**Background**
Stroke patients with a paralysed hand need it closed and opened many times a day to keep the joints moving. We supply gloves to a large maker of home rehabilitation sets, which reopens prices every year. It needs a soft pneumatic rehabilitation glove for the left hand. Its table-top pump unit already exists.

**Goals**
- Move the hand from flat to a loose fist: 70° at the knuckles, 85° at the middle joints, 55° at the end joints; thumb 45° and 60°.
- Push the fingers closed and pull them open again.
- Carry a 0.2 kg cup shared by five digits, 0.04 kg each.
- Close the whole hand within 4 s.
- Let a helper hold any digit still by hand while the others move.
- Unplugging the air lets the hand relax.
- Last two years at 100 strokes a day, 300 days a year: 60,000 strokes.

**Constraints**
- 20,000 gloves a year; ex-works cost aim €16.
- Palm 85 mm wide. One helper must be able to put the glove on a limp hand.
- At most 220 g with its air line. Any rigid housing on the hand stays within 85 x 52 x 22 mm.
- Nothing hard on the palm side, and nothing scratchy on skin.
- The pump unit gives up to 1.5 bar (1 bar in normal work) and 0.8 bar of vacuum, at 5 L/min, through one port. The port has a 7.7 mm bore, 11 mm deep. A 1.6 mm latch blade sits 2.5 mm behind its face and closes to 5.6 mm across.
- The unit stands up to 0.8 m away. A 15 N tug on the air line must not reach the fingers.
- The maker has machining, sheet-metal, plastics moulding, sewing and cutting shops, a print room for samples, and the usual suppliers of fasteners, seals, tube, textiles and fittings.

## Design

**What the hand asks of each joint**

1. *Loads.* A digit's share of the cup is 0.04 x 9.81 = 0.39 N at the fingertip. The longest lever, from the middle finger's knuckle to its tip, is about 104 mm, so a large knuckle needs 0.041 N m. A middle joint needs 0.392 x 0.060 = 0.024 N m, and an end joint about 0.012. The limp finger's own weight and stiffness come on top, so I want a clear margin.

2. *The wearer's joints are the hinges.* Rigid pivots would have to line up with fourteen joints on every hand. The glove has none. It pushes and pulls on the backs of the fingers, which also keeps all hard parts off the palm.

**An actuator that pushes and pulls**

3. *Bellows, not bladders.* A flat bladder sewn into the cloth can push a finger closed, but it collapses under vacuum and cannot pull it open. A bellows does both. Air lengthens it over a finger that cannot lengthen, so the finger curls; vacuum shortens it and straightens the finger.

4. *One bellows per joint.* A single bellows along the index finger would be a limp column more than 100 mm long, free to bow sideways. I use fourteen short ones, joined in five chains and held by open frames (clips) between the joints. Guides reach 10.5 mm into the folds from each end, so only 34 - 21 = 13 mm of a straight knuckle bellows is unguided.

5. *Fold size.* The axis lies 9.25 mm above the cloth. A 16.5 mm crest leaves 1 mm under it, and 0.15 mm over the clips' feet. Roots are 10 mm and the wall 0.45 mm. The air works on about 124 mm², or 12.4 N at 1 bar. Crest bending stress from 1.5 bar alone, before any stretch, is about p/2 x (h/t)² = 0.075 x (3.25/0.45)² = 3.9 MPa.

6. *Number of folds.* A large knuckle stretches its bellows from 34 mm to 51.7 mm. Twelve folds at a free pitch of 3.6 mm are 43.2 mm long, so each stretches by 0.7 mm and together they pull back with about 4.7 N. Ten folds would each stretch by 1.57 mm and pull back with about 13.6 N, more than the air gives at 1 bar, and the hand would not close. The other bellows are at most about 45 mm long at full bend, and ten folds do, or eight at the thumb's base.

7. *Rest position.* At the large knuckles the free length lies near the middle of the stroke, so vented they rest at about 30°, like a relaxed hand. At the thumb's base ten folds would be 36 mm long when free, just past the 35.6 mm of full bend, and the joint would rest nearly closed. So it has eight: their free 8 x 3.6 = 28.8 mm lies near the middle of the stroke, and the joint rests at about 18°.

8. *Material.* Polyether TPU, 95 Shore A: an elastomer, so the folds spring back at every stroke. The bellows are blow moulded and heat-set straight on a rod. One fold section serves all of them, for the cost aim.

**Torque, joint by joint**

Rated torque is the lesser of the pull at 0.8 bar of vacuum with the finger straight and the push at 1 bar with it fully bent, less the folds' own resistance. These are estimates, before the cloth's resistance.

| Joint | Needed, N m | Rated | Peak at 1.5 bar |
|---|---|---|---|
| Large knuckles | 0.041 | 0.066 | 0.133 |
| Their middle joints | 0.024 | 0.050 | 0.125 |
| Little knuckle | 0.033 | 0.084 | 0.184 |
| Little middle joint | 0.019 | 0.067 | 0.176 |
| Finger end joints | 0.012 | 0.104 | 0.203 |
| Thumb base | 0.024 | 0.075 | 0.167 |
| Thumb end | 0.013 | 0.081 | 0.179 |

**Carrying the thrust into the cloth**

9. *Clips.* If a finger is held straight against 1.5 bar, its clips take 18.6 N of air and up to 6 N from the squeezed folds. Eight stitch holes share that at about 3 N each. The clips are PA6 with 1.3 mm walls. They are open at the sides, so a mould forms them cheaply and the bellows' necks snap in sideways.

10. *Nipples and plugs.* PP nipples join the bellows. Each widens a 6.1 mm neck to 6.5 mm, and a rib fills the neck's bead behind the clip's wall, so shape holds the joint rather than friction. The little finger's middle segment has room only for a 10 mm clip, and its nipple's guide is cut to 6.5 mm.

**Parking one digit with a single air line**

11. *Five stopcocks.* Five lines to the unit would need five ports, and there is one. My own valve block would need its own tooling and seals; bought barbed stopcocks, rated 3 bar, suit the €16 aim better. Side by side at one station, five shut handles of 31 mm would need 155 mm on an 85 mm hand. So each stopcock hangs in its own tube, staggered along the hand. They are three-way ones: turned off, each shuts the supply and opens its digit to a 2 mm vent in the barrel. A two-way one would trap the air, and a parked digit would stay stiff after the plug is out.

12. *Wrist box.* A distributor splits the supply five ways. Its ABS box measures 76 x 46 x 19 mm. Base and cover grip the two 7 mm rear hoses in 6.7 mm openings, so a tug goes into the cuff.

13. *Tubes and plug.* All tube is 4 x 7 mm silicone, pushed on barbs without clamps. The acetal hose plug has one O-ring and a groove for the port's latch.

**Getting a limp hand in**

14. *Cloth.* The 3 mm neoprene cuff is open on the palm side: the hand is laid in and two straps are drawn over it. Hook tabs sit only where they meet the cuff. The 1.5 mm blue back is made of panels whose seams stay off the knuckles, where the cloth must stretch. The panels cost more sewing than a one-piece back.

**Making**
- Cloth, binding, straps and tabs: die-cut flat.
- Bellows: blow moulded, heat-set.
- Clips, nipples, plugs, box and distributor: injection moulded; 20,000 a year pays for the moulds.
- Face plate: die-cut 0.5 mm polycarbonate.
- Bought: stopcocks, tube, O-ring, four tapping screws.

**Assembly and service**
1. Sew the box base, link clips and tip clips on while the blanks lie flat. Join the panels to the cuff and sew the base clips across that seam; then shut the darts and edge seams and add the straps.
2. Thread each chain of bellows and nipples, test it for leaks, and snap it into its clips one by one.
3. Cement the distributor's cap, lay the distributor in the base, and fit tubes, stopcocks, supply hose and plug.
4. Screw the cover down and stick the face plate over the screws. It peels off for repairs. A worn chain snaps out sideways.

**Check against the brief**
- Joint ranges: the bellows reach them with torque to spare. With the cloth on, to be tested: over the index and middle fingers' middle joints it must give about 12 mm, which a slot eases only in part, and over the three large knuckles about 10 mm, with no slot. That pull must be measured and taken off the table's torques; too much of it calls for darts. The index and middle fingers also close on the thumb before their knuckles reach 70°, unless the thumb is straight. So a full fist in one stroke is missed: the helper must hold the thumb straight while the fingers close, then those two fingers open while the thumb bends. Would that do for you?
- Push and pull: the bellows alone give at least 0.050 N m at both ends of travel; what the cloth leaves of it isn't shown; to be tested on stiff hands.
- 0.2 kg cup: the bellows carry it in calculation at every joint; the large knuckles are tightest, 0.066 against 0.041 N m. The cloth's and the finger's own resistance come off that margin, so to be tested.
- Close in 4 s: about 95 ml of bellows and tube, filled to 2 bar absolute, takes 190 ml of free air; at 83 ml/s that is 2.3 s. To be tested, since pump flow falls with pressure. That is one stroke: the full fist takes two, with a change of the helper's grip between, and misses the 4 s, so your answer on it must allow for that.
- Holding one digit: met. Its stopcock, turned off, vents it, and the helper's hand then holds the digit against its folds alone: at most about 0.11 N m, or 3.5 N at the thumb's tip.
- Relaxing when unplugged: met with every stopcock at one of its stops. Open digits vent through the plug, and a parked one has already vented at its stopcock. Between about 40° and 55° of its turn a stopcock shuts all three ways and keeps the air in, so the instructions must tell the helper to turn it right to its stop.
- 60,000 strokes: to be tested; the creases decide.
- Mass: 170 g specified, perhaps 190 g with the full metre of hose, against 220 g. Met.
- Housing: 76 x 46 x 19 mm against 85 x 52 x 22 mm, met.
- Nothing hard in the palm: met; every hard part sits on the hand's back or thumb side. Nothing scratchy on skin: met only as drawn. The palm strap's hooks end 2 mm inside the cuff's edge, so a slacker strap bares them to the palm; that tab must be shorter.
- Donning by one helper: to be tested.
- Palm of 85 mm: missed as drawn. The index and little knuckles alone stand about 85 mm apart, centre to centre, so the four finger chains must move closer together, on narrower finger sleeves.
- Hose reach: about 1 m against 0.8 m, met. 15 N tug: to be tested.
- Pump port: met. A 7.5 x 10 mm spigot enters the 7.7 x 11 mm bore, and a groove 2 mm wide and 5.35 mm across takes the 1.6 mm blade, closed to 5.6 mm.
- €16: not costed; parts and sewing time must be priced before release. The common fold, shared clips and bought stopcocks serve it. Three-way stopcocks may cost more than two-way ones, and the thumb's eight folds take another blow mould.

Other weak spots: one digit's joints share a pressure, so the hand's own stiffness decides which bends first. A straight bellows pushing on a finger that will not move bows onto its guides, and its folds, only 0.15 mm above the clips' feet, can then rub on them; the feet must be thinner or shorter there. How much of the heat-set length stays must be confirmed on first samples.

design.py (build123d, millimetres) builds the pieces and their assembly, and ends with product, the parts list, where each made piece names the folder of its shop programs. Its other words: bodies: what moves as one, the first standing still; joins: how the copies of a body hold; joints: a tree, each at 0 in the pose drawn; stops: copies that meet at the end of a range; cables: drawn only; order: each copy with the way it comes from, and how far; show: about six seconds of the product at work; stands: false if it is held, hung or bolted down; slings: cloth or cord fast to two bodies; yearly: how many are made in a year; spec: the ratings, loads, sizes and flows of such a product; drives: what moves each axis; tools: tool points with their payload. Part 1 of 2:

FILE: design.py
"""Pneumatic rehabilitation glove, left hand: five bellows chains on a neoprene glove, each behind its own stopcock."""

import math
from collections import Counter
from itertools import groupby, pairwise
from typing import NamedTuple

from build123d import *

# y runs from the wrist to the fingertips, x to the thumb, z out of the back of the hand.

DRAFT, RIB_DRAFT = 0.6, 0.5

# ---------------------------------------------------------------- bellows
# All have the same fold, and are straight when free: 12 folds over the three large knuckles, 8 over the thumb's base, 10 over every other joint. They are drawn as fitted.
BELLOWS_GRADE = "polyether TPU, blow-moulding grade, 95 Shore A, modulus 60 MPa"  # an elastomer, so that the folds spring back at every stroke
CREST_D, ROOT_D, END_GAP = 16.5, 10, 0.2  # the roots lie deep between the crests
CREST_R = 0.75
BELLOWS_WALL, ROOT_R, FREE_PITCH = 0.45, 0.2, 3.6  # the folds go solid at a pitch of 1.5; a straight finger asks 1.8 at the least
NECK_D, NECK_LENGTH, BEAD_D, BEAD_LENGTH, BEAD_FLANK = 7, 4.2, 8, 2, 0.5  # a neck passes its clip's wall, and its bead lies behind it
AIR_AREA, FOLD_SPRING = 124, (5.4, 1.6, 0.3)  # mm2; N for the first, second and third power of what a fully bent fold is stretched by


class Fold(NamedTuple):
    """A bellows as it lies between its two clips."""

    name: str
    length: float
    bend: float
    folds: int


LONG, SHORT, SHORTEST = 12, 10, 8
KNUCKLE = Fold("Knuckle bellows", 34, 0, LONG)
MIDDLE = Fold("Middle bellows", 22, 0, SHORT)
TIP = Fold("Tip bellows", 37, 66, SHORT)
RING_MIDDLE = Fold("Ring bellows", 44.5, 84, SHORT)
LITTLE_KNUCKLE = Fold("Little knuckle bellows", 35, 52, SHORT)
THUMB_BASE = Fold("Thumb bellows", 33, 42, SHORTEST)  # so that it rests near the middle of its stroke


class Digit(NamedTuple):
    at: tuple  # middle of the base clip
    heading: tuple  # yaw, pitch
    clip_roll: float
    roll: float  # of the plane in which it curls
    chain: tuple
    flexed: tuple  # each joint's angle from straight, as drawn
    sleeve: tuple  # width, depth, shift toward the thumb
    nail: float  # how far its pocket runs on past the tip clip's heel
    links: tuple  # lengths of the clips between its bellows


LINK_LENGTH, END_FLEXED = 16, 35
SHORT_LENGTH = 10  # the clip on the little finger's middle phalanx, which is 20 long
DIGITS = {
    "index": Digit((33, 72, 106.8), (0, 0.9), 12, 9, (KNUCKLE, MIDDLE, TIP), (0, 0, END_FLEXED), (26, 17, 3), 11, (LINK_LENGTH, LINK_LENGTH)),
    "middle": Digit((2.5, 83, 110.7), (-2.5, 0.8), 3, 2, (KNUCKLE, MIDDLE, TIP), (0, 0, END_FLEXED), (25, 17, 1), 12, (LINK_LENGTH, LINK_LENGTH)),
    "ring": Digit((-25.5, 72.5, 110.1), (7.5, 0.2), -6, -3, (KNUCKLE, RING_MIDDLE, TIP), (0, 84, END_FLEXED), (25, 16.5, 2), 11, (LINK_LENGTH, LINK_LENGTH)),
    "little": Digit((-52, 78.5, 101.5), (13, 8), -46, -8, (LITTLE_KNUCKLE, TIP, TIP), (45, 66, END_FLEXED), (22, 16, 0), 8, (LINK_LENGTH, SHORT_LENGTH)),
    "thumb": Digit((65, 69, 52), (-3, -3), 101, 104, (THUMB_BASE, TIP), (35, END_FLEXED), (26, 20, 0), 13, (LINK_LENGTH,)),
}
RANGES = {"knuckle": 70, "middle": 85, "end": 55, "thumb base": 45, "thumb end": 60}
WORK_BAR, PEAK_BAR, VACUUM_BAR = 1, 1.5, 0.8
JOINT_DEPTH, END_JOINT_DEPTH = 8.5, 6  # the wearer's joints lie that deep under the clips' soles; the end joints are slighter
END_JOINT_AHEAD = 1.5  # of the last link clip

# ---------------------------------------------------------------- clips
CLIP_TOP, CLIP_SOLE, CLIP_WALL = 8, 9.5, 1.3  # top and sole count from the nipple's axis
BASE_LENGTH, BASE_WIDTH = 19, 15.5
LINK_WIDTH = 13.5
CLIP_CORNER_R, CLIP_EDGE_R, CLIP_INSIDE_R = 1.2, 0.8, 0.5
CLIP_SEAM = (0.4, 0.1)  # the line across a clip's top: width, height
FOOT_THICK, FOOT_REACH, FOOT_SIDE = 1.1, 4, 1
EYE_D, EYE_PITCH, EYE_COUNT, TONGUE_ROWS = 1.4, 3.4, 4, (3, 6.5)  # holes for the stitches
NECK_SEAT = 7.2  # for a neck as its nipple has widened it
SLOT_CATCH, SLOT_THROAT, SLOT_LEAD, TUBE_SEAT = 0.2, 2, 1.5, 6.8
TIP_SOLE, TIP_SLANT, TIP_ROOF, TIP_LENGTH, TIP_TONGUE, TIP_R = 10, 25, 13, 16, 9, 3.5
TIP_TONGUE_THICK = 2  # under vacuum the whole clip hangs on its tongue

# ---------------------------------------------------------------- air line
TUBE_D, TUBE_BORE, SWELL_D, SWELL_BORE, SWELL_FADE = 7, 4, 8.4, 4.7, 1.6
BARB_D, BARB_SHANK, BARB_LENGTH, AIR_BORE = 5.4, 4.8, 7, 2.6  # for 4 mm tube
BARB_CONE, BARB_LAND, BARB_LIP = 3, 0.3, 0.95
NECK_STRETCH, COLLAR_LENGTH, COLLAR_PLAY = 0.4, 1.4, 0.1  # a nipple widens the neck by 6%, and stops on its collar
GUIDE_D, GUIDES = 5.5, {LINK_LENGTH: 10.5, SHORT_LENGTH: 6.5}  # by its clip: how far its nose reaches into the folds, to keep them from kicking out
TIP_PLUG_D, TIP_PLUG_NOSE, TIP_PLUG_BORE, TIP_PLUG_WEB = 7.15, 6.5, 4.5, 1.2
BARB_RUN, PORT_RUN, HOSE_EASE = BARB_LENGTH + SWELL_FADE, 14.5, 11  # how far a tube runs straight off a barb and out of the box's rear, and leads into its first bend
THUMB_LOOP = [(42, -52, 96), (72, -36, 66)]
SUPPLY_RUN = [(-26, -84, 98), (-26, -122, 44)]
COIL_AT, COIL_R, COIL_PITCH, COIL_QUARTERS = (23.5, -128), 49.5, 9, 10  # the rest of the metre of supply hose lies coiled
PLUG_AT, PLUG_YAW = (66, -70), 18
PLUG_D, PLUG_GRIP, PLUG_BORE, PLUG_STEP = 10, 9, 3.2, 1.5
SPIGOT_D, PLUG_SPIGOT, PLUG_LATCH_AT, PLUG_SEAL_AT = 7.5, 10, 2.5, 6.5
O_RING_BORE, O_RING_CORD, SEAL_ROOT, SEAL_GROOVE = 5, 1.5, 5.35, 2  # O-ring 5 x 1.5 and its groove

# ---------------------------------------------------------------- stopcock, a bought unit
BARREL_D, BARREL_TOP, BARREL_FOOT, VALVE_SHOULDER = 11, 6.5, 4.8, 5.7  # top and foot count from the air way
BARREL_BORE, VENT_D, STEM_PLAY, END_PLAY, STEM_CORE = 7.7, 2, 0.03, 0.15, 4.6
STEM_COLLAR_D, STEM_GROOVE, FOOT_FLANGE, HUB_D, HUB_BORE = 10.6, 8.4, 1, 12, 6.4
HANDLE_TOP, HANDLE_THICK, HANDLE_SPAN, WING_ROOT, WING_TIP = 14.5, 4, 31, 5, 3.8
HUB_BLEND, HANDLE_TOP_R, HANDLE_UNDER_R = 3.5, 1, 0.5
VALVE_TURN = 90
LUG_ANGLE, LUG_HEIGHT, LUG_D = 30, 2, 9.4
# Each stopcock: free length of its tube, yaw, pitch, roll, and how far its plug is turned toward shut
VALVES = {"index": (5, -12.5, -3, 3.5, 60), "middle": (7, 7, 3.5, 16, 60), "ring": (9, 13.5, 5, 10, 0), "little": (20, 18, -17.5, -25, 0), "thumb": (4.5, 7.5, -5, 103, 0)}

# ---------------------------------------------------------------- wrist box
WRIST_TOP, BOX_HEIGHT, BOX_WALL, BOX_EDGE_R = 101, 19, 1.4, 1.3
BOX_CORNERS = [(31, -19.7, 5), (35.5, 0, 40), (31.4, 18.5, 7), (0, 24.5, 40)]  # right half: x, y, radius
BOX_FLARE = [(0, 0, 0), (4, 0.4, 0.2), (8, 1.7, 0.45), (12.5, 2.9, 0.75), (BOX_HEIGHT - BOX_WALL, 3.4, 1)]  # depth, wider, longer
FACE_INSET, FACE_PLAY, FACE_THICK = 2.6, 0.15, 0.5
PORT_Z, PORT_PITCH, REAR_PORTS = 8, 16.5, (-22, 22)
FRONT_PORTS = [PORT_PITCH * (k - 1.5) for k in range(4)]
FRONT_NOTCH, REAR_NOTCH = 10, 6.7  # the feed tubes fan out freely; cover and base grip the two hoses
GALLERY_D, GALLERY_BORE, GALLERY_HALF, GALLERY_Y, PORT_SHOULDER = 8.4, 6, 29, -2, 6
CAP_THICK, CAP_SPIGOT = 1.5, 2
CRADLES, RIB, LIP_HEIGHT, LIP_PLAY = (-15, 15), 1.1, 1.4, 0.25
STITCH_D, STITCH_PITCH, STITCH_COUNT, STITCH_ROWS = 1.5, 5, 12, (-8, 8)
SCREWS = [(-15, 14), (15, 14), (-12, -13), (12, -13)]
SCREW_D, SCREW_LENGTH, SCREW_HEAD, PILOT_D, PILOT_DEPTH = 2.2, 6.5, (4.2, 1.8), 1.75, 5.8
BOSS_D, BOSS_TOP, WELL_D, WELL_FLOOR = 4.6, 14.4, 4.8, 1.3

# ---------------------------------------------------------------- cloth
# Every piece is a flat, die-cut blank, drawn as it lies round the hand.
BLACK_CLOTH, BLUE_CLOTH, SINK = 3, 1.5, 0.25  # a sewn foot or lap sinks into the foam
CUFF_END, SEAM, SEAM_SLANT = -23.5, 74, -7
BINDING_WIDTH, BINDING_THICK = 3.2, 1
OVERLOCK_D, THREAD_D, ZIGZAG_WIDTH, ZIGZAG_STITCHES = 1.6, 0.6, 3.6, 140  # stitches in a full round of the hand
HAND_AXIS, FAR = (7, 78), 300  # x, z
# The cuff's flats, round from the little finger's side by the thumb's: roll, distance from the hand's axis at the wrist and at the seam, radius to the next
HAND = {
    "edge": (-100, 31.5, 53, 11),
    "little": (-47, 29.5, 48.3, 10),
    "ring": (-6, 23, 26.1, 60),
    "index": (9, 23.3, 22.9, 16),
    "web": (76, 32.5, 46, 12),
    "thumb": (101, 32.7, 55.3, 12),
    "ball": (140, 29, 57, 14),
    "palm": (202, 24, 28, 14),
}
EDGE_END, FLAP_EDGE = 70, 0  # z, x: the cuff lies open between them, so that the hand is laid in; the two straps shut it
WEBS, WEB_R = {"ring": (-13, 133), "index": (18, 128)}, 3  # where the slits beside the middle finger end
TONGUE_WIDTH, TONGUE_REACH = 20, 5  # a knuckle panel's end, past its link clip
THUMB_WEB, THUMB_WEB_FOOT = [(44.5, 116), (47, 101), (53, 96), (58, 84)], 62  # the index panel's free edge, down to the thumb
RING_EDGE = [(-33, 70), (-41.5, 93), (-45.5, 104)]  # the little finger's panel is sewn to its first stretch
LITTLE_EDGE, LITTLE_INSIDE, LITTLE_R, KNUCKLE_R = [(-49, 70), (-58, 93), (-63.5, 110)], [(-45.5, 112), (-49, 93)], 8, 15
POCKET_LAP, POCKET_SLANT = 4, 15  # a finger's sleeve starts under its first link clip, whose stitches go through both panels
DARTS, DART_R, DART_RELIEF, NOSE_SLANT = 2, 3, 1, 45  # darts are stitched over the back and the sides, and gape under the finger as it straightens
FLEX_SLOT, FLEX_SLOT_AT = (12, 3), -3  # across a middle joint that has no darts, under its bellows
EDGE_SEAM = 0.3  # a finger's panels lie open and flat until their clips are sewn on; the overlock then shuts them along one edge
STRAP_WIDTH, STRAP_THICK, STRAP_TOP, STRAP_END = 25, 2, 79, (50, 1)  # neoprene; only the tab under its free end has hooks
WRIST_HOOKS = (12, 36)  # from x to x, all on the cuff
PALM_STRAP_END, PALM_STRAP_SLANT, PALM_STRAP_WIDTH = (27, 50), -10, 18
HOOK_LENGTH, HOOK_MARGIN, HOOK_THICK = 24, 1.5, 1

ON_FLOOR, HANGING = (Align.CENTER, Align.CENTER, Align.MIN), (Align.CENTER, Align.CENTER, Align.MAX)
BOX = Pos(Z=WRIST_TOP)
IN_BOX = Pos(0, GALLERY_Y, PORT_Z)
GALLERY = BOX * IN_BOX
HOSE_PLUG = Pos(*PLUG_AT, PLUG_D / 2) * Rot(Z=PLUG_YAW)
WRIST_STRAP, PALM_STRAP = Pos(*STRAP_END), Pos(*PALM_STRAP_END) * Rot(Z=PALM_STRAP_SLANT)
CUFF_SEAM = Pos(Y=SEAM) * Rot(Z=SEAM_SLANT)
ON_CLOTH, BACKWARD = Pos(Z=SINK - CLIP_SOLE), Rot(Z=180)
LEVER = CLIP_SOLE + JOINT_DEPTH


# ================================================================ places along a digit
def turned(at, yaw=0, pitch=0, roll=0):
    return Pos(*at) * Rot(Z=yaw) * Rot(X=pitch) * Rot(Y=roll)


def along(fold, s):
    """The place s along a bellows from its rear clip; past either end it runs straight on."""
    if not fold.bend:
        return Pos(Y=s)
    on, radius = min(max(s, 0), fold.length), fold.length / math.radians(fold.bend)
    return Pos(0, 0, -radius) * Rot(X=-fold.bend * on / fold.length) * Pos(0, s - on, radius)


def fold_middle(fold):
    """A bellows' own origin: half way along, between its arc and its chord."""
    bend = math.radians(fold.bend)
    return along(fold, fold.length / 2) * Pos(Z=-fold.length / bend * (1 - math.cos(bend / 2)) / 2 if bend else 0)


def joint_under(digit, k):
    """The wearer's joint under a digit's bellows, seen from where that starts: LEVER under the clips at both ends, or just ahead of the last link clip."""
    if k == len(digit.links):
        return Pos(0, END_JOINT_AHEAD, -CLIP_SOLE - END_JOINT_DEPTH)
    length, bend = digit.chain[k].length, math.radians(digit.chain[k].bend)
    return Pos(0, (length / bend - LEVER) * math.tan(bend / 2) if bend else length / 2, -LEVER)


def base_place(digit):
    return turned(digit.at, *digit.heading, digit.clip_roll)


def fold_places(digit):
    """Where each bellows of a digit starts."""
    places = [turned(digit.at, *digit.heading, digit.roll) * Pos(Y=BASE_LENGTH / 2)]
    for fold, link in zip(digit.chain, digit.links):
        places.append(places[-1] * along(fold, fold.length + link))
    return places


def link_places(digit):
    return [place * Pos(Y=-link / 2) for place, link in zip(fold_places(digit)[1:], digit.links)]


def tip_place(digit):
    return fold_places(digit)[-1] * along(TIP, TIP.length)


def nipple_places(digit):
    """The inlet nipple, one nipple in each link clip, and the tip plug."""
    return [base_place(digit) * Pos(Y=(BASE_LENGTH - LINK_LENGTH) / 2), *link_places(digit), tip_place(digit) * Pos(Y=LINK_LENGTH / 2)]


# ================================================================ cloth
def ahead(place):
    """All that lies toward +y of a place."""
    return place * Solid.make_box(2 * FAR, FAR, 2 * FAR, Plane((-FAR, 0, -FAR)))


def under(place):
    return ahead(place * Rot(X=-90))


def block(place, *sizes):
    return place * Solid.make_box(*sizes, Plane(Vector(*sizes) / -2))


def former(flats, radii, length=FAR / 1.5):
    """A stretch of the hand: what lies under some flats, rounded from each to the next."""
    normals = [Plane(flat).z_dir for flat in flats]
    with BuildPart() as form:
        with Locations((0, CUFF_END - BINDING_WIDTH, 0)):
            Box(FAR / 2, length, FAR / 2, align=(Align.CENTER, Align.MIN, Align.MIN))
        for flat in flats:
            split(bisect_by=Plane(flat), keep=Keep.BOTTOM)
        for (one, other), radius in zip(pairwise([*normals, normals[0]]), radii):
            sides = [max(form.faces(), key=lambda face: face.normal_at().dot(normal)) for normal in (one, other)]
            fillet([edge for edge in sides[0].edges() if edge in sides[1].edges()], radius)
    return form.part


def trimmed(form, *cuts, within=None):
    """The skin of a former, inside an outline and less some cuts."""
    skin = form.shell() & within if within else form.shell()
    return [face for patch in skin.faces() for face in patch.cut(*cuts).faces()]


def hand_form(names=tuple(HAND), thickness=0, pad=0):
    """The cuff's outside, or that of a strap on it. The strap is sewn to the hand's edge, and stands off by pad from there on."""
    flats = []
    for name in names:
        roll, wrist, seam, _ = HAND[name]
        start = Pos(HAND_AXIS[0], CUFF_END, HAND_AXIS[1]) * Rot(Y=roll) * Pos(Z=wrist)
        flats.append(start * Rot(X=math.degrees(math.atan2(seam - wrist, SEAM - CUFF_END))) * Pos(Z=thickness + pad * (name != "edge")))
    return former(flats, [HAND[name][-1] + thickness + pad for name in names[:-1]], 1.2 * (SEAM - CUFF_END))


def cuff_skin(thickness, front):
    opening = under(Pos(Z=EDGE_END)) & ahead(Pos(X=FLAP_EDGE) * Rot(Z=90))
    return trimmed(hand_form(thickness=thickness), ahead(Pos(Y=CUFF_END) * BACKWARD), ahead(front), opening)


def strap_skin(end, width, thickness, pad=0, start=0, length=FAR / 2):
    """A band with round ends under the hand, which runs from start behind end toward the little finger."""
    with BuildPart() as band:
        with BuildSketch(Plane(end)), Locations((-start - length / 2, 0)):
            SlotOverall(length, width)
        extrude(amount=FAR)
    return trimmed(hand_form(("ball", "palm", "edge"), thickness, pad), under(Pos(Z=STRAP_TOP + FAR)), within=band.part)


def plan(*corners):
    """A panel's outline, seen from above."""
    with BuildPart() as outline:
        with BuildSketch():
            Polygon(*corners, align=None)
            with Locations(*WEBS.values()):
                Circle(WEB_R, mode=Mode.SUBTRACT)
        extrude(amount=FAR, both=True)
    return outline.part


def knuckle_skin(name):
    """A finger's share of the blue back: it runs unbroken from the cuff, over the knuckle, to beyond the first link clip."""
    digit, cuff = DIGITS[name], ahead(CUFF_SEAM * BACKWARD)
    base, link = base_place(digit) * ON_CLOTH, fold_places(digit)[1] * ON_CLOTH
    tongue = [tuple((link * Pos(digit.sleeve[2] + way * TONGUE_WIDTH / 2, TONGUE_REACH)).position)[:2] for way in (1, -1)]

    def web(finger, way):
        x, y = WEBS[finger]
        return [(x, 0), (x, y), (x - way * WEB_R, y)][::way]

    if name == "index":
        roll, _, reach, _ = HAND["web"]
        flank = Pos(HAND_AXIS[0], 0, HAND_AXIS[1]) * Rot(Y=roll) * Pos(Z=reach)
        outline = plan((THUMB_WEB[-1][0], 0), *reversed(THUMB_WEB), *tongue, *web("index", -1))
        return trimmed(former([base, flank], [HAND["index"][-1]]), cuff, under(Pos(Z=THUMB_WEB_FOOT)), within=outline)
    if name == "middle":
        return trimmed(former([base], []), cuff, under(Pos(Z=EDGE_END)), within=plan(*web("index", 1), *tongue, *web("ring", -1)))
    if name == "ring":
        return trimmed(former([base], []), cuff, under(Pos(Z=EDGE_END)), within=plan(*web("ring", 1), *tongue, *reversed(RING_EDGE)))
    edge, knuckle = former([base_place(DIGITS["ring"]) * ON_CLOTH, base], [LITTLE_R]), former([base, link], [KNUCKLE_R])
    rear, front = plan(*RING_EDGE[:2], *reversed(LITTLE_EDGE[:2])), plan(*reversed(LITTLE_INSIDE), *tongue, *reversed(LITTLE_EDGE[1:]))
    return [face for form, outline in ((edge, rear), (knuckle, front)) for face in trimmed(form, cuff, under(Pos(Z=THUMB_WEB_FOOT)), within=outline)]


def sleeve_runs(digit):
    """Places on the straight runs of a sleeve's back: over the last joint but one, and under the tip clip."""
    fold, place, lap = digit.chain[-2], fold_places(digit)[-2] * Pos(X=digit.sleeve[2]), (BLUE_CLOTH - SINK) * (len(digit.links) - 1)
    if fold.bend:
        runs = [place * along(fold, fold.length * k / DARTS) * ON_CLOTH * Pos(Z=lap * (k / DARTS - 1)) for k in range(DARTS + 1)]
    else:
        runs = [place * ON_CLOTH * Pos(Z=-lap) * Rot(X=math.degrees(lap / (fold.length + LINK_LENGTH / 2)))]
    return [*runs, tip_place(digit) * Pos(digit.sleeve[2], 0, -TIP_SOLE) * Rot(X=TIP_SLANT) * Pos(Z=SINK)]


def corner(run, following):
    """Where the back of a run meets that of the next, and by how much it turns there."""
    step = Plane(run.inverse() * following)
    return run * Pos(Y=step.origin.Y - step.origin.Z * step.y_dir.Y / step.y_dir.Z), math.degrees(math.atan2(-step.y_dir.Z, step.y_dir.Y))


def finger_form(run, digit):
    width, depth, _ = digit.sleeve
    with BuildPart() as form:
        with BuildSketch(Plane(run * Pos(Z=-depth / 2) * Plane.XZ.location)):
            SlotOverall(width, depth)
        extrude(amount=FAR / 3, both=True)
    return form.part


def mitre(at, turn):
    """The cuts that end the runs before and behind a seam between two panels."""
    middle = at * Rot(X=-turn / 2)
    return [ahead(middle)], [ahead(middle * BACKWARD)]


def dart(at, turn, digit, deep):
    """A corner within one panel: the cuts that end the runs before and behind it, and the strip of the back that runs on over it."""
    width, depth, _ = digit.sleeve
    slope, flat = math.tan(math.radians(turn / 2)), (width - depth) / 2
    lean, hub = math.degrees(math.atan(slope * (1 - BLUE_CLOTH / deep))), at * Pos(0, -DART_R * slope, -DART_R)
    cuts = [
        [ahead(side * Pos(Y=-BLUE_CLOTH * slope - EDGE_SEAM / 2) * Rot(X=-lean)), block(side, 2 * (flat + DART_RELIEF), 2 * DART_R * slope, DART_R)]
        for side in (at, at * Rot(X=-turn) * BACKWARD)
    ]
    return *cuts, hub * Face.revolve(Edge.make_line((flat, 0, DART_R), (-flat, 0, DART_R)), turn, -Axis.X)


def edge_seam(run, digit):
    width, depth, _ = digit.sleeve
    return block(run * Pos(width / 2, 0, -depth / 2), depth, FAR, EDGE_SEAM)


def sleeve_skin(name):
    """The tube round a finger's middle joint. The thumb's starts at the cuff, and is open underneath as far as its link clip."""
    digit = DIGITS[name]
    runs, faces = sleeve_runs(digit), []
    rear = [ahead((CUFF_SEAM if name == "thumb" else runs[0] * Pos(Y=-POCKET_LAP) * Rot(X=-POCKET_SLANT)) * BACKWARD)]
    for run, following in pairwise(runs[:-1]):
        front, behind, strip = dart(*corner(run, following), digit, digit.sleeve[1])
        opening = under(run * Pos(Z=-digit.sleeve[1] / 2)) if name == "thumb" else edge_seam(run, digit)
        faces, rear = [*faces, *trimmed(finger_form(run, digit), *rear, *front, opening), strip], behind
    if not faces:
        with BuildPart() as slot:
            with BuildSketch(Plane(runs[0] * Pos(FLEX_SLOT_AT, digit.chain[-2].length / 2))):
                SlotOverall(*FLEX_SLOT)
            extrude(amount=2 * DART_R, both=True)
        rear.append(slot.part)
    return faces + trimmed(finger_form(runs[-2], digit), *rear, *mitre(*corner(*runs[-2:]))[0], edge_seam(runs[-2], digit))


def pocket_skin(name):
    """The tube round a fingertip; its back and its underside slope together, and are sewn shut across the end."""
    digit = DIGITS[name]
    *_, before, run = sleeve_runs(digit)
    half, faces = digit.sleeve[1] / 2, []
    centre, cuts = run * Pos(0, digit.nail - half / math.tan(math.radians(NOSE_SLANT)), -half), [*mitre(*corner(before, run))[1], edge_seam(run, digit)]
    for side in (centre, centre * Rot(Y=180)):
        front, behind, strip = dart(side * Pos(Z=half), NOSE_SLANT, digit, half)
        hem = under(side * Pos(Y=-half / 2, Z=EDGE_SEAM / 2) * Rot(X=math.degrees(BLUE_CLOTH / half) / 2))
        faces += [strip, *trimmed(finger_form(side * Pos(Z=half) * Rot(X=-NOSE_SLANT), digit), *behind, hem)]
        cuts += [cut - under(side) for cut in front]
    return faces + trimmed(finger_form(run, digit), *cuts)


def skin_of(piece):
    """A piece of cloth's outside, and its thickness."""
    digit, joint, *_ = f"{piece} -".lower().split()
    if digit in DIGITS:
        return {"knuckle": knuckle_skin, "tip": pocket_skin}.get(joint, sleeve_skin)(digit), BLUE_CLOTH
    match piece:
        case "Cuff":
            return cuff_skin(0, CUFF_SEAM), BLACK_CLOTH
        case "Cuff binding":
            return cuff_skin(BINDING_THICK, Pos(Y=CUFF_END + BINDING_WIDTH)), BINDING_THICK
        case "Wrist strap":
            return strap_skin(WRIST_STRAP, STRAP_WIDTH, STRAP_THICK, HOOK_THICK), STRAP_THICK
        case "Wrist hook tab":
            return strap_skin(WRIST_STRAP, STRAP_WIDTH - 2 * HOOK_MARGIN, HOOK_THICK, 0, STRAP_END[0] - WRIST_HOOKS[1], WRIST_HOOKS[1] - WRIST_HOOKS[0]), HOOK_THICK
        case "Palm strap":
            return strap_skin(PALM_STRAP, PALM_STRAP_WIDTH, BLUE_CLOTH, HOOK_THICK), BLUE_CLOTH
        case "Hook tab":
            return strap_skin(PALM_STRAP, PALM_STRAP_WIDTH - 2 * HOOK_MARGIN, HOOK_THICK, 0, HOOK_MARGIN, HOOK_LENGTH), HOOK_THICK


def make_cloth(piece):
    faces, thickness = skin_of(piece)
    with BuildPart() as cloth:
        for face in faces:
            if face.geom_type == GeomType.PLANE:
                extrude(face, amount=thickness, dir=-face.normal_at())
            else:
                thicken(face, amount=-thickness)
    return cloth.part


# ================================================================ bellows
def neck_line(inside):
    """A bellows' neck, as (radius, y) from the face of its clip, from its open end to its shoulder."""
    wall, bead = BELLOWS_WALL * inside, -CLIP_WALL - COLLAR_PLAY
    neck, crest, shift = NECK_D / 2 - wall, BEAD_D / 2 - wall, wall * math.tan(math.pi / 8)
    rear, front = bead - BEAD_LENGTH + shift, bead - shift
    return [(neck, -NECK_LENGTH), (neck, rear), (crest, rear + BEAD_FLANK), (crest, front - BEAD_FLANK), (neck, front), (neck, END_GAP + wall)]


def folded(fold, inside=False):
    """A bellows' outside or inside: a neck at each end, rounded roots and crests, and the cones between them."""
    steps, home, rounds = 2 * fold.folds, fold_middle(fold).inverse(), ROOT_R + CREST_R
    root, crest, step = ROOT_D / 2 + ROOT_R, CREST_D / 2 - CREST_R, fold.length / steps
    wrap = 90 - math.degrees(math.atan2(step, crest - root) - math.asin(rounds / math.hypot(step, crest - root)))
    neck, faces, circles = neck_line(inside), [], []

    def ring(place, radius, y):
        return Edge.make_circle(radius, Plane(place * Pos(Y=y) * Plane.XZ.location))

    for k in range(steps + 1):
        place = home * along(fold, k * step)
        centre, reach = (crest, CREST_R - inside * BELLOWS_WALL) if k % 2 else (root, -ROOT_R - inside * BELLOWS_WALL)
        radius, y = centre + reach * math.cos(math.radians(wrap)), abs(reach) * math.sin(math.radians(wrap))
        if k == 0:
            circles.append([*[ring(place, *point) for point in neck], ring(place, radius, y)])
        elif k == steps:
            circles[-1] += [ring(place, radius, -y), *[ring(place, r, -at) for r, at in reversed(neck)]]
        else:
            faces.append(place * Face.revolve(Edge.make_three_point_arc((radius, -y), (centre + reach, 0), (radius, y)), 360, Axis.Y))
            circles[-1].append(ring(place, radius, -y))
            circles.append([ring(place, radius, y)])
    faces += [Face.make_surface_from_curves(a, b) for run in circles for a, b in pairwise(run)]
    return Solid(Shell([Face(Wire([circles[0][0]])), *faces, Face(Wire([circles[-1][-1]]))]))


def make_bellows(fold):
    with BuildPart() as bellows:
        add(folded(fold))
        add(folded(fold, inside=True), mode=Mode.SUBTRACT)
    return bellows.part


def nipple_side(clip=LINK_LENGTH):
    """One half, as (radius, y) from the middle outward: a collar, a rib that fills the neck's bead and locks it behind the clip's wall, the sealing land, and the guide."""
    seat = [(r + NECK_STRETCH / 2, clip / 2 + y) for r, y in neck_line(inside=True)[1:]]
    shank, stop, nose = seat[0][0], clip / 2 - NECK_LENGTH - COLLAR_PLAY, clip / 2 + GUIDES[clip]
    collar = [(shank, stop - COLLAR_LENGTH), (BEAD_D / 2, stop - COLLAR_LENGTH + BEAD_FLANK), (BEAD_D / 2, stop), (shank, stop)]
    return [*[(r, y) for r, y in collar if y > 0], *seat, (GUIDE_D / 2, nose), (0, nose)]


def air_way(diameter, start, end):
    """A cored bore along y that widens toward its mouth at end."""
    with BuildPart() as bore:
        with BuildSketch():
            Polygon((0, start), (diameter / 2, start), (diameter / 2 + (end - start) * math.tan(math.radians(DRAFT)), end), (0, end), align=None)
        revolve(axis=Axis.Y)
    return bore.part


def guide_core(clip=LINK_LENGTH):
    return air_way(AIR_BORE, 0, clip / 2 + GUIDES[clip])


def barb_core():
    return Rot(Z=180) * air_way(AIR_BORE, 0, BARB_LENGTH)


def make_nipple(clip=LINK_LENGTH):
    """Joins two bellows inside a link clip."""
    side = nipple_side(clip)
    with BuildPart() as nipple:
        with BuildSketch():
            Polygon(*side, *[(r, -y) for r, y in reversed(side)], align=None)
        revolve(axis=Axis.Y)
        with PolarLocations(0, 2):
            add(guide_core(clip), mode=Mode.SUBTRACT)
    return nipple.part


def make_inlet_nipple():
    """Joins a tube, at -y, to the first bellows."""
    side = nipple_side()
    with BuildPart() as nipple:
        with BuildSketch():
            Polygon((0, 0), (side[0][0], 0), *side, align=None)
        revolve(axis=Axis.Y)
        add(barb(0, 0), rotation=(0, 0, 180))
        add([guide_core(), barb_core()], mode=Mode.SUBTRACT)
    return nipple.part


def make_tip_plug():
    """Shuts the last bellows; its hollow nose snaps into the tip clip's far wall."""
    nose, side = TIP_PLUG_D / 2, nipple_side()
    with BuildPart() as plug:
        with BuildSketch():
            Polygon(*[(r, -y) for r, y in reversed(side)], (nose, 0), (nose, TIP_PLUG_NOSE - 0.3), (nose - 0.3, TIP_PLUG_NOSE), (0, TIP_PLUG_NOSE), align=None)
        revolve(axis=Axis.Y)
        add(guide_core(), rotation=(0, 0, 180), mode=Mode.SUBTRACT)
        with Locations((0, TIP_PLUG_WEB, 0)):
            Cylinder(TIP_PLUG_BORE / 2, TIP_PLUG_NOSE, rotation=(-90, 0, 0), align=ON_FLOOR, mode=Mode.SUBTRACT)
    return plug.part


# ================================================================ clips
def mouth_outline(half, reach, wide):
    """A throat that opens into a lead-in toward +x."""
    return [(0, -half), (SLOT_THROAT, -half), (reach, -wide), (reach, wide), (SLOT_THROAT, half), (0, half)]


def neck_slots(rear_seat=NECK_SEAT):
    """A seat for a bellows' neck in each end wall, with a narrower mouth and a lead-in toward +x."""
    with BuildPart() as slots:
        for seat, reach in ((NECK_SEAT, -BASE_LENGTH), (rear_seat, BASE_LENGTH)):
            mouth = seat / 2 - SLOT_CATCH
            with BuildSketch(Plane.XZ):
                Circle(seat / 2)
                Polygon(*mouth_outline(mouth, BASE_WIDTH, mouth + SLOT_LEAD), align=None)
            extrude(amount=reach)
    return slots.part


def clip_frame(length, width):
    """An open frame on a foot, whose thin ends take the stitches."""
    with BuildPart() as frame:
        with BuildSketch(Plane.YZ) as side:
            with Locations((0, CLIP_TOP)):
                Rectangle(length, CLIP_TOP + CLIP_SOLE - 0.3, align=(Align.CENTER, Align.MAX))
            fillet(side.vertices().group_by(Axis.Y)[-1], CLIP_CORNER_R)
        extrude(amount=width / 2, both=True, taper=DRAFT)
        fillet([e for f in frame.faces().filter_by(Axis.X) for e in f.edges() if e.center().Z > 1 - CLIP_SOLE], CLIP_EDGE_R)
        with BuildSketch(Plane.YZ):
            with Locations((0, -CLIP_SOLE)):
                Rectangle(length + 2 * FOOT_REACH, FOOT_THICK, align=(Align.CENTER, Align.MIN))
        extrude(amount=width / 2 + FOOT_SIDE, both=True, taper=DRAFT)
        with BuildSketch(Plane.YZ):
            with Locations((0, (CLIP_TOP - CLIP_SOLE) / 2)):
                RectangleRounded(length - 2 * CLIP_WALL, CLIP_TOP + CLIP_SOLE - 2 * CLIP_WALL, CLIP_INSIDE_R)
        extrude(amount=width / 2 + 0.1, both=True, taper=-DRAFT, mode=Mode.SUBTRACT)
        with Locations((0, 0, CLIP_TOP)):
            Box(width - 3 * CLIP_EDGE_R, CLIP_SEAM[0], 2 * CLIP_SEAM[1])
    return frame.part


def tip_frame():
    """A frame that holds the tip plug at a slant, and a tongue that lies on the nail."""
    slant = Vector(math.cos(math.radians(TIP_SLANT)), math.sin(math.radians(TIP_SLANT)))
    heel = Vector(0, -TIP_SOLE)
    toe, sole = heel + slant * TIP_LENGTH, Location(heel - slant * TIP_TONGUE, TIP_SLANT)
    with BuildPart() as frame:
        with BuildSketch(Plane.YZ) as side:
            Polygon((0, heel.Y + 0.3), (toe.X, toe.Y + 0.3), (TIP_ROOF, CLIP_TOP), (0, CLIP_TOP), align=None)
            fillet(side.vertices().sort_by(Axis.X)[-2:], TIP_R)
        extrude(amount=LINK_WIDTH / 2, both=True, taper=DRAFT)
        with BuildSketch(Plane.YZ):
            with Locations(sole):
                Rectangle(TIP_TONGUE + TIP_TONGUE_THICK, TIP_TONGUE_THICK, align=Align.MIN)
            with Locations((0, FOOT_THICK - CLIP_SOLE)):  # a flat that clears the last fold
                Rectangle(TIP_LENGTH, TIP_TONGUE_THICK, align=(Align.CENTER, Align.MIN), mode=Mode.SUBTRACT)
            with Locations(sole):
                Rectangle(TIP_TONGUE + TIP_LENGTH - 4, FOOT_THICK, align=Align.MIN)
        extrude(amount=LINK_WIDTH / 2 + FOOT_SIDE, both=True, taper=DRAFT)
        with BuildSketch(Plane.YZ):
            add(side.face())
            offset(amount=-CLIP_WALL)
        extrude(amount=LINK_WIDTH / 2 + 0.1, both=True, taper=-DRAFT, mode=Mode.SUBTRACT)
    return frame.part


def stitch_eyes(rows):
    """Rows of holes through a foot, clear of the frame, so that a needle reaches them from above."""
    with BuildPart() as eyes:
        with BuildSketch(Plane.XY.offset(FOOT_THICK + 0.5 - CLIP_SOLE)), Locations(*[(0, y) for y in rows]), GridLocations(EYE_PITCH, 0, EYE_COUNT, 1):
            Circle(EYE_D / 2)
        extrude(amount=-4 * CLIP_SOLE)
    return eyes.part


def foot_eyes(length):
    return stitch_eyes([way * (length + FOOT_REACH) / 2 for way in (-1, 1)])


def tongue_eyes():
    return stitch_eyes([-y for y in TONGUE_ROWS])


def slotted(frame, eyes, rear_seat=NECK_SEAT):
    with BuildPart() as clip:
        add(frame)
        add(neck_slots(rear_seat), mode=Mode.SUBTRACT)
        add(eyes, mode=Mode.SUBTRACT)
    return clip.part


def make_base_clip():
    return slotted(clip_frame(BASE_LENGTH, BASE_WIDTH), foot_eyes(BASE_LENGTH), TUBE_SEAT)


def make_link_clip(length=LINK_LENGTH):
    return slotted(clip_frame(length, LINK_WIDTH), foot_eyes(length))


def make_tip_clip():
    return slotted(tip_frame(), tongue_eyes())


# ================================================================ stopcock
def barb(root, reach):
    """A hose barb along +y: its shank starts at root, and the tube covers it from reach on."""
    tip = reach + BARB_LENGTH
    catch = tip - BARB_CONE - BARB_LAND
    with BuildPart() as spigot:
        with BuildSketch():
            Polygon((0, root), (BARB_SHANK / 2, root), (BARB_SHANK / 2, catch), (BARB_D / 2, catch), (BARB_D / 2, catch + BARB_LAND), (AIR_BORE / 2 + BARB_LIP, tip), (0, tip), align=None)
        revolve(axis=Axis.Y)
    return spigot.part


def sector(start, sweep_angle, radius, low, high):
    """A wedge about z, between two angles from +x."""
    with BuildPart() as wedge:
        with BuildSketch(Plane.XZ.rotated((0, 0, start))):
            Polygon((0, low), (radius, low), (radius, high), (0, high), align=None)
        revolve(axis=Axis.Z, revolution_arc=sweep_angle)
    return wedge.part


def make_valve_body():
    with BuildPart() as body:
        with Locations((0, 0, -BARREL_FOOT)):
            Cylinder(BARREL_D / 2, BARREL_FOOT + BARREL_TOP, align=ON_FLOOR)
        with PolarLocations(0, 2):
            add(barb(0, VALVE_SHOULDER))
        Cylinder(BARREL_BORE / 2, 2 * BARREL_TOP, mode=Mode.SUBTRACT)
        Cylinder(AIR_BORE / 2, 2 * (VALVE_SHOULDER + BARB_LENGTH), rotation=(90, 0, 0), mode=Mode.SUBTRACT)
        # The vent, toward +x
        Cylinder(VENT_D / 2, BARREL_D, rotation=(0, 90, 0), align=ON_FLOOR, mode=Mode.SUBTRACT)
        # The plug's two lugs run in these notches and stop at their ends
        with PolarLocations(0, 2):
            add(sector(-VALVE_TURN - LUG_ANGLE / 2, VALVE_TURN + LUG_ANGLE, LUG_D / 2 + END_PLAY, BARREL_TOP - LUG_HEIGHT, BARREL_TOP), mode=Mode.SUBTRACT)
    return body.part


def make_valve_plug():
    """Open with its wings along the tube."""
    shoulder, under, tip = BARREL_TOP + END_PLAY, HANDLE_TOP - HANDLE_THICK, (HANDLE_SPAN - WING_TIP) / 2
    stem, collar, foot, deep = BARREL_BORE / 2 - STEM_PLAY, STEM_COLLAR_D / 2, -BARREL_FOOT - END_PLAY, AIR_BORE / 2 + 1.2
    with BuildPart() as plug:
        with BuildSketch(Plane.XY.offset(under)) as handle:
            with BuildLine():
                flank = Line((WING_ROOT / 2, 0), (WING_TIP / 2, tip))
                TangentArc(flank @ 1, (0, HANDLE_SPAN / 2), tangent=flank % 1)
                mirror(about=Plane.YZ)
                mirror(about=Plane.XZ)
            make_face()
            Circle(HUB_D / 2)
            fillet([v for v in handle.vertices() if abs(math.hypot(v.X, v.Y) - HUB_D / 2) < 0.01 and abs(v.Y) > 1], HUB_BLEND)
        extrude(amount=HANDLE_THICK)
        fillet(plug.edges().group_by(Axis.Z)[-1], HANDLE_TOP_R)
        fillet(plug.edges().group_by(Axis.Z)[0], HANDLE_UNDER_R)
        # Foot flange, stem and grooved collar
        with BuildSketch(Plane.XZ):
            Polygon((0, foot - FOOT_FLANGE), (BARREL_D / 2, foot - FOOT_FLANGE), (BARREL_D / 2, foot), (stem, foot), (stem, shoulder), (collar, shoulder), (collar, under + 1), (0, under + 1), align=None)
            with Locations((collar, STEM_GROOVE)):
                RegularPolygon(0.3, 4, mode=Mode.SUBTRACT)
        revolve(axis=Axis.Z)
        with PolarLocations(0, 2):
            add(sector(-LUG_ANGLE / 2, LUG_ANGLE, LUG_D / 2, shoulder - LUG_HEIGHT, shoulder))
        # The hollow in the hub, and that in the stem's foot
        with BuildSketch(Plane.XZ):
            Polygon((0, deep), (STEM_CORE / 2, deep), (HUB_BORE / 2 - 0.3, BARREL_TOP + 2), (HUB_BORE / 2, HANDLE_TOP - 0.5), (HUB_BORE / 2 + 0.5, HANDLE_TOP), (0, HANDLE_TOP), align=None)
            Polygon((0, foot - FOOT_FLANGE), (STEM_CORE / 2, foot - FOOT_FLANGE), (STEM_CORE / 2, -deep), (0, -deep), align=None)
        revolve(axis=Axis.Z, mode=Mode.SUBTRACT)
        Cylinder(AIR_BORE / 2, HUB_D, rotation=(90, 0, 0), mode=Mode.SUBTRACT)
        # A branch that faces the digit when the plug is turned off, and so joins it to the vent
        Cylinder(AIR_BORE / 2, HUB_D, rotation=(0, -90, 0), align=ON_FLOOR, mode=Mode.SUBTRACT)
    return plug.part


def make_o_ring():
    with BuildPart() as ring:
        Torus((O_RING_BORE + O_RING_CORD) / 2, O_RING_CORD / 2)
    return ring.part


# ================================================================ wrist box
def box_corners(wider, longer):
    right = [(x + wider * (x > 0), y + longer * ((y > 0) - (y < 0)), r + longer) for x, y, r in BOX_CORNERS]
    return right + [(-x, y, r) for x, y, r in right[-2::-1]]


def box_outline(wider, longer):
    """The box seen from above: a straight rear edge, bowed ends and a peaked front."""
    corners = box_corners(wider, longer)
    with BuildSketch() as outline:
        Polygon(*[corner[:2] for corner in corners], align=None)
        for x, y, radius in corners:
            fillet(outline.vertices().sort_by_distance((x, y, 0))[0], radius)
    return outline.sketch.face()


def port_places():
    """Where the distributor's barbs leave its gallery, looking out along +y."""
    return [Pos(x, 0, 0) for x in FRONT_PORTS] + [Pos(x, 0, 0) * Rot(Z=180) for x in REAR_PORTS]


def port_openings():
    """Each tube's way through the box's wall: its place, and its width."""
    return [(IN_BOX * place, FRONT_NOTCH if k < len(FRONT_PORTS) else REAR_NOTCH) for k, place in enumerate(port_places())]


def port_notches():
    """Openings for the tubes, open toward the base."""
    with BuildPart() as notches:
        for place, width in port_openings():
            with BuildSketch(Plane(place * Pos(Y=PORT_SHOULDER + BARB_LENGTH) * Plane.XZ.location)):
                Circle(width / 2)
                Polygon((-width / 2 - 0.15, -PORT_Z), (width / 2 + 0.15, -PORT_Z), (width / 2, 0), (-width / 2, 0), align=None)
            extrude(amount=-PORT_RUN)
    return notches.part


def flared(rows):
    with BuildPart() as solid:
        loft([Pos(Z=BOX_HEIGHT - depth) * box_outline(wider, longer) for depth, wider, longer in rows])
    return solid.part


def cover_room():
    rows = [(FACE_THICK + BOX_WALL, *BOX_FLARE[0][1:]), *BOX_FLARE[2:]]
    return flared([(depth, wider - BOX_WALL - 0.1, longer - BOX_WALL) for depth, wider, longer in rows])


def screw_wells():
    """Pockets for the screws' heads, under the face plate."""
    with BuildPart() as wells:
        with Locations(*[(x, y, BOSS_TOP + WELL_FLOOR) for x, y in SCREWS]):
            Cone(WELL_D / 2, WELL_D / 2 + 0.1, BOX_HEIGHT - BOSS_TOP, align=ON_FLOOR)
    return wells.part

def make_box_cover():
    roof = BOX_HEIGHT - FACE_THICK - BOX_WALL
    with BuildPart() as cover:
        add(flared(BOX_FLARE))
        fillet(cover.faces().sort_by(Axis.Z)[-1].edges(), BOX_EDGE_R)
        add(cover_room(), mode=Mode.SUBTRACT)
        with BuildSketch(Plane.XY.offset(BOX_HEIGHT - FACE_THICK)):
            add(box_outline(-FACE_INSET, -FACE_INSET))
        extrude(amount=FACE_THICK, mode=Mode.SUBTRACT)
        with Locations(*[(x, y, BOSS_TOP) for x, y in SCREWS]):
            Cone(WELL_D / 2 + 1.2, WELL_D / 2 + 1.3, roof - BOSS_TOP, align=ON_FLOOR)
            Cylinder(SCREW_D / 2 + 0.15, BOX_HEIGHT, align=ON_FLOOR, mode=Mode.SUBTRACT)
        add(screw_wells(), mode=Mode.SUBTRACT)
        # Ribs that hold the distributor down
        with BuildSketch(Plane.XY.offset(roof)):
            with Locations(*[(x, GALLERY_Y) for x in CRADLES]):
                Rectangle(RIB, GALLERY_D)
        extrude(amount=PORT_Z + GALLERY_D / 2 - roof, taper=RIB_DRAFT)
        add(port_notches(), mode=Mode.SUBTRACT)
    return cover.part


def boss_cores():
    with BuildPart() as cores:
        with Locations(*SCREWS):
            Cone(BOSS_D / 2 - 0.9, BOSS_D / 2 - 1, BOSS_TOP - PILOT_DEPTH - WELL_FLOOR, align=ON_FLOOR)
    return cores.part


def make_box_base():
    _, wider, longer = BOX_FLARE[-1]
    lip = BOX_WALL + LIP_PLAY
    with BuildPart() as base:
        with BuildSketch():
            add(box_outline(wider, longer))
            with Locations(*[(0, y) for y in STITCH_ROWS]), GridLocations(STITCH_PITCH, 0, STITCH_COUNT, 1):
                Circle(STITCH_D / 2, mode=Mode.SUBTRACT)
        extrude(amount=BOX_WALL)
        # A lip that locates the cover
        with BuildSketch(Plane.XY.offset(BOX_WALL)):
            add(box_outline(wider - lip - 0.2, longer - lip))
            add(box_outline(wider - lip - 0.2 - RIB, longer - lip - RIB), mode=Mode.SUBTRACT)
        extrude(amount=LIP_HEIGHT)
        # Saddles that shut the cover's notches under the two hoses
        hoses = [place for place, width in port_openings() if width == REAR_NOTCH]
        with BuildSketch(Plane.XY.offset(BOX_WALL)):
            with Locations(*[Pos(Z=-PORT_Z) * place for place in hoses]):
                Rectangle(REAR_NOTCH - 0.2, FAR, align=(Align.CENTER, Align.MIN))
            add(box_outline(wider - 0.6, longer - 0.6), mode=Mode.INTERSECT)
            add(box_outline(wider - lip - 0.4, longer - lip - 0.2), mode=Mode.SUBTRACT)
        extrude(amount=PORT_Z - REAR_NOTCH / 4 - BOX_WALL, taper=RIB_DRAFT)
        with Locations(*hoses):
            Cylinder(REAR_NOTCH / 2, FAR, rotation=(-90, 0, 0), align=ON_FLOOR, mode=Mode.SUBTRACT)
        # Cradles and end stops for the distributor, and screw bosses
        with BuildSketch(Plane.XY.offset(BOX_WALL)):
            with Locations(*[(x, GALLERY_Y) for x in CRADLES]):
                Rectangle(RIB + 0.1, GALLERY_D + 4)
            with Locations(*[(way * (GALLERY_HALF + CAP_THICK / 2 + 0.15 + RIB / 2), GALLERY_Y) for way in (-1, 1)]):
                Rectangle(RIB + 0.1, GALLERY_BORE)
        extrude(amount=PORT_Z - BOX_WALL, taper=RIB_DRAFT)
        with Locations(IN_BOX):
            Cylinder(GALLERY_D / 2 + 0.05, 2 * GALLERY_HALF - 4, rotation=(0, 90, 0), mode=Mode.SUBTRACT)
        with Locations(*[(x, y, BOX_WALL) for x, y in SCREWS]):
            Cone(BOSS_D / 2 + 0.2, BOSS_D / 2, BOSS_TOP - BOX_WALL, align=ON_FLOOR)
        with Locations(*[(x, y, BOSS_TOP) for x, y in SCREWS]):
            Cone(PILOT_D / 2 - 0.03, PILOT_D / 2 + 0.03, PILOT_DEPTH, align=HANGING, mode=Mode.SUBTRACT)
        add(boss_cores(), mode=Mode.SUBTRACT)
    return base.part


def make_face_plate():
    with BuildPart() as plate:
        with BuildSketch():
            add(box_outline(-FACE_INSET - FACE_PLAY, -FACE_INSET - FACE_PLAY))
        extrude(amount=FACE_THICK)
    return plate.part


def gallery_core():
    """The bore along the distributor, open at +x."""
    with BuildPart() as core:
        with Locations((-GALLERY_HALF + CAP_THICK / 2, 0, 0)):
            Cone(GALLERY_BORE / 2 - 0.5, GALLERY_BORE / 2, 2 * GALLERY_HALF - CAP_THICK, rotation=(0, 90, 0), align=ON_FLOOR)
    return core.part


def port_bore():
    return air_way(AIR_BORE, 0, PORT_SHOULDER + BARB_LENGTH)


def make_distributor():
    with BuildPart() as distributor:
        with Locations((-CAP_THICK / 2, 0, 0)):
            Cylinder(GALLERY_D / 2, 2 * GALLERY_HALF, rotation=(0, 90, 0))
        with Locations(*port_places()):
            add(barb(0, PORT_SHOULDER))
            add(port_bore(), mode=Mode.SUBTRACT)
        add(gallery_core(), mode=Mode.SUBTRACT)
    return distributor.part


def make_distributor_cap():
    with BuildPart() as cap:
        Cylinder(GALLERY_D / 2, CAP_THICK, align=ON_FLOOR)
        Cone(GALLERY_BORE / 2 - 0.15, GALLERY_BORE / 2 - 0.03, CAP_SPIGOT, align=HANGING)
        Cylinder(GALLERY_BORE / 2 - 1.2, CAP_SPIGOT, align=HANGING, mode=Mode.SUBTRACT)
    return cap.part


def make_screw():
    head, high = SCREW_HEAD
    with BuildPart() as screw:
        with BuildSketch(Plane.XZ):
            Polygon((0, -SCREW_LENGTH), (0.2, -SCREW_LENGTH), (SCREW_D / 2, 0.8 * SCREW_D - SCREW_LENGTH), (SCREW_D / 2, 0), (head / 2, 0), (head / 2, 0.6 * high), (head / 3, high), (0, high), align=None)
        revolve(axis=Axis.Z)
    return screw.part


# ================================================================ tubes
def spigot_core():
    with BuildPart() as core:
        with Locations((0, PLUG_STEP, 0)):
            Cone(PLUG_BORE / 2 - 0.2, PLUG_BORE / 2, PLUG_GRIP + PLUG_SPIGOT - PLUG_STEP, rotation=(-90, 0, 0), align=ON_FLOOR)
    return core.part


def make_hose_plug():
    """Goes into the pump unit's glove port; its barb points to -y."""
    nose, seal = PLUG_GRIP + PLUG_SPIGOT, PLUG_GRIP + PLUG_SEAL_AT
    with BuildPart() as plug:
        with BuildSketch():
            Polygon((0, 0), (PLUG_D / 2 - 0.5, 0), (PLUG_D / 2, 0.5), (PLUG_D / 2, 2), (SPIGOT_D / 2 + 0.3, 3), (SPIGOT_D / 2 + 0.3, PLUG_GRIP - 3), (PLUG_D / 2, PLUG_GRIP - 2), (PLUG_D / 2, PLUG_GRIP), (SPIGOT_D / 2, PLUG_GRIP), (SPIGOT_D / 2, nose - 0.8), (SPIGOT_D / 2 - 0.8, nose), (0, nose), align=None)
            with Locations((SEAL_ROOT / 2, seal), (SEAL_ROOT / 2, PLUG_GRIP + PLUG_LATCH_AT)):  # for the O-ring, and for the port's latch
                Rectangle(SPIGOT_D, SEAL_GROOVE, align=(Align.MIN, Align.CENTER), mode=Mode.SUBTRACT)
        revolve(axis=Axis.Y)
        add(barb(-1, 0), rotation=(0, 0, 180))
        Cylinder(AIR_BORE / 2, 2 * BARB_LENGTH, rotation=(90, 0, 0), mode=Mode.SUBTRACT)
        add(spigot_core(), mode=Mode.SUBTRACT)
    return plug.part


def tube_path(route):
    """A tube's centre line from its own origin, along +y: straight off each barb, and arcs of three diameters' radius or more between."""
    start, lead, via, end = route
    far = start.inverse() * end * Rot(Z=180)
    first, last, back = Vector(0, lead), (far * Pos(Y=BARB_RUN)).position, Plane(far).y_dir
    ease = HOSE_EASE
    if not via:  # two arcs that meet
        for _ in range(30):
            ease = (last + back * ease - first - Vector(0, ease)).length / 4 + ease / 2
    inner = [(start.inverse() * Pos(*p)).position for p in via]
    corners = [first - Vector(0, ease), first + Vector(0, ease), *inner, last + back * ease, last - back * ease]
    with BuildLine() as path:
        here = Vector()
        for before, corner, after in zip(corners, corners[1:], corners[2:]):
            into, out = corner - before, after - corner
            reach = 0.49 * min(into.length, out.length)
            Line(here, corner - into.normalized() * reach)
            here = TangentArc(corner - into.normalized() * reach, corner + out.normalized() * reach, tangent=into) @ 1
        Line(here, far.position)
    return path.wire(), far


def make_tube(route):
    """Silicone tube; it swells over each barb."""
    path, far = tube_path(route)
    with BuildPart() as tube:
        with BuildSketch(Plane.XZ):
            Circle(TUBE_D / 2)
            Circle(TUBE_BORE / 2, mode=Mode.SUBTRACT)
        sweep(path=path)
        for place in (Location(), far):
            with BuildSketch(Plane(place)):
                Polygon((TUBE_BORE / 2 + 0.2, 0), (SWELL_D / 2, 0), (SWELL_D / 2, BARB_LENGTH - 1), (TUBE_D / 2 - 0.05, BARB_RUN - 0.1), (TUBE_BORE / 2 + 0.5, BARB_LENGTH), align=None)
            revolve(axis=Axis.Y.located(place))
            with BuildSketch(Plane(place)):
                Polygon((0, -1), (SWELL_BORE / 2, -1), (SWELL_BORE / 2, BARB_LENGTH - 1), (TUBE_BORE / 2 - 0.05, BARB_LENGTH + 1), (0, BARB_LENGTH + 1), align=None)
            revolve(axis=Axis.Y.located(place), mode=Mode.SUBTRACT)
    return tube.part


def valve_place(name):
    """Each stopcock hangs on a short tube behind its base clip."""
    free, yaw, pitch, roll, _ = VALVES[name]
    bend = nipple_places(DIGITS[name])[0] * Pos(Y=-BARB_RUN - free / 2) * Rot(Y=-DIGITS[name].clip_roll)
    return bend * turned((0, 0, 0), yaw, pitch, roll) * Pos(Y=-free / 2 - BARB_RUN - VALVE_SHOULDER)


def plug_place(name):
    return valve_place(name) * Rot(Z=-VALVES[name][-1])


def coil():
    """Corners of the square that the supply hose winds down in, to the floor."""
    square = [(-1, -1), (1, -1), (1, 1), (-1, 1)]
    return [(COIL_AT[0] + COIL_R * square[k % 4][0], COIL_AT[1] + COIL_R * square[k % 4][1], PLUG_D / 2 + COIL_PITCH * (COIL_QUARTERS - 1 - k) / 4) for k in range(COIL_QUARTERS)]


def routes():
    """Each tube's start, its first straight, the points that it passes, and its end."""
    little, ring, middle, index, supply, thumb = (GALLERY * place * Pos(Y=PORT_SHOULDER) for place in port_places())
    ports, found = dict(index=index, middle=middle, ring=ring, little=little, thumb=thumb), {}
    for name, port in ports.items():
        valve, run = valve_place(name), (PORT_RUN, THUMB_LOOP) if name == "thumb" else (BARB_RUN, [])
        found[f"{name.title()} feed tube"] = (port, *run, valve * Pos(Y=-VALVE_SHOULDER))
        found[f"{name.title()} valve tube"] = (valve * Pos(Y=VALVE_SHOULDER), BARB_RUN, [], nipple_places(DIGITS[name])[0])
    found["Supply hose"] = (supply, PORT_RUN, SUPPLY_RUN + coil(), HOSE_PLUG)
    return found


# ================================================================ copies
JOINTS = {name: ("base", "end") if name == "thumb" else ("knuckle", "middle", "end") for name in DIGITS}


def sleeve_names(name):
    return [f"{name.title()} {joint} sleeve" for joint in JOINTS[name][:-1]] + [f"{name.title()} tip pocket"]


def bellows_places(kind):
    return [place * fold_middle(fold) for digit in DIGITS.values() for fold, place in zip(digit.chain, fold_places(digit)) if fold == kind]


def clip_places(length):
    return [place for digit in DIGITS.values() for link, place in zip(digit.links, link_places(digit)) if link == length]


if __name__ == "__main__":
    digits, tubes = DIGITS.values(), {name: route[0] * make_tube(route) for name, route in routes().items()}
    knuckle, middle, tip = make_bellows(KNUCKLE), make_bellows(MIDDLE), make_bellows(TIP)
    base_clip, link_clip, tip_clip = make_base_clip(), make_link_clip(), make_tip_clip()
    inlet_nipple, nipple, tip_plug = make_inlet_nipple(), make_nipple(), make_tip_plug()
    valve_body, valve_plug, screw = make_valve_body(), make_valve_plug(), make_screw()
    assembly = Compound(children=[
        Location() * make_cloth("Cuff"),  # Cuff-1
        Location() * make_cloth("Cuff binding"),  # Cuff binding-1
        Location() * make_cloth("Index knuckle sleeve"),  # Index knuckle sleeve-1
        Location() * make_cloth("Index middle sleeve"),  # Index middle sleeve-1
        Location() * make_cloth("Index tip pocket"),  # Index tip pocket-1
        Location() * make_cloth("Middle knuckle sleeve"),  # Middle knuckle sleeve-1
        Location() * make_cloth("Middle middle sleeve"),  # Middle middle sleeve-1
        Location() * make_cloth("Middle tip pocket"),  # Middle tip pocket-1
        Location() * make_cloth("Ring knuckle sleeve"),  # Ring knuckle sleeve-1
        Location() * make_cloth("Ring middle sleeve"),  # Ring middle sleeve-1
        Location() * make_cloth("Ring tip pocket"),  # Ring tip pocket-1
        Location() * make_cloth("Little knuckle sleeve"),  # Little knuckle sleeve-1
        Location() * make_cloth("Little middle sleeve"),  # Little middle sleeve-1
        Location() * make_cloth("Little tip pocket"),  # Little tip pocket-1
        Location() * make_cloth("Thumb base sleeve"),  # Thumb base sleeve-1
        Location() * make_cloth("Thumb tip pocket"),  # Thumb tip pocket-1
        Location() * make_cloth("Wrist strap"),  # Wrist strap-1
        Location() * make_cloth("Wrist hook tab"),  # Wrist hook tab-1
        Location() * make_cloth("Palm strap"),  # Palm strap-1
        Location() * make_cloth("Hook tab"),  # Hook tab-1
        *[base_place(digit) * base_clip for digit in digits],  # Base clip
        *[place * link_clip for place in clip_places(LINK_LENGTH)],  # Link clip
        clip_places(SHORT_LENGTH)[0] * make_link_clip(SHORT_LENGTH),  # Short clip-1
        *[tip_place(digit) * tip_clip for digit in digits],  # Tip clip
        *[place * knuckle for place in bellows_places(KNUCKLE)],  # Knuckle bellows
        *[place * middle for place in bellows_places(MIDDLE)],  # Middle bellows
        *[place * tip for place in bellows_places(TIP)],  # Tip bellows
        bellows_places(RING_MIDDLE)[0] * make_bellows(RING_MIDDLE),  # Ring bellows-1
        bellows_places(LITTLE_KNUCKLE)[0] * make_bellows(LITTLE_KNUCKLE),  # Little knuckle bellows-1
        bellows_places(THUMB_BASE)[0] * make_bellows(THUMB_BASE),  # Thumb bellows-1
        *[nipple_places(digit)[0] * inlet_nipple for digit in digits],  # Inlet nipple
        *[place * nipple for place in clip_places(LINK_LENGTH)],  # Nipple
        clip_places(SHORT_LENGTH)[0] * make_nipple(SHORT_LENGTH),  # Short nipple-1
        *[nipple_places(digit)[-1] * tip_plug for digit in digits],  # Tip plug
        *[valve_place(name) * valve_body for name in DIGITS],  # Valve body
        *[plug_place(name) * valve_plug for name in DIGITS],  # Valve plug
        HOSE_PLUG * Pos(Y=PLUG_GRIP + PLUG_SEAL_AT) * Rot(X=90) * make_o_ring(),  # O-ring-1
        BOX * make_box_base(),  # Box base-1
        BOX * make_box_cover(),  # Box cover-1
        BOX * Pos(Z=BOX_HEIGHT - FACE_THICK) * make_face_plate(),  # Face plate-1
        *[BOX * Pos(x, y, BOSS_TOP + WELL_FLOOR) * screw for x, y in SCREWS],  # Screw
        GALLERY * make_distributor(),  # Distributor-1
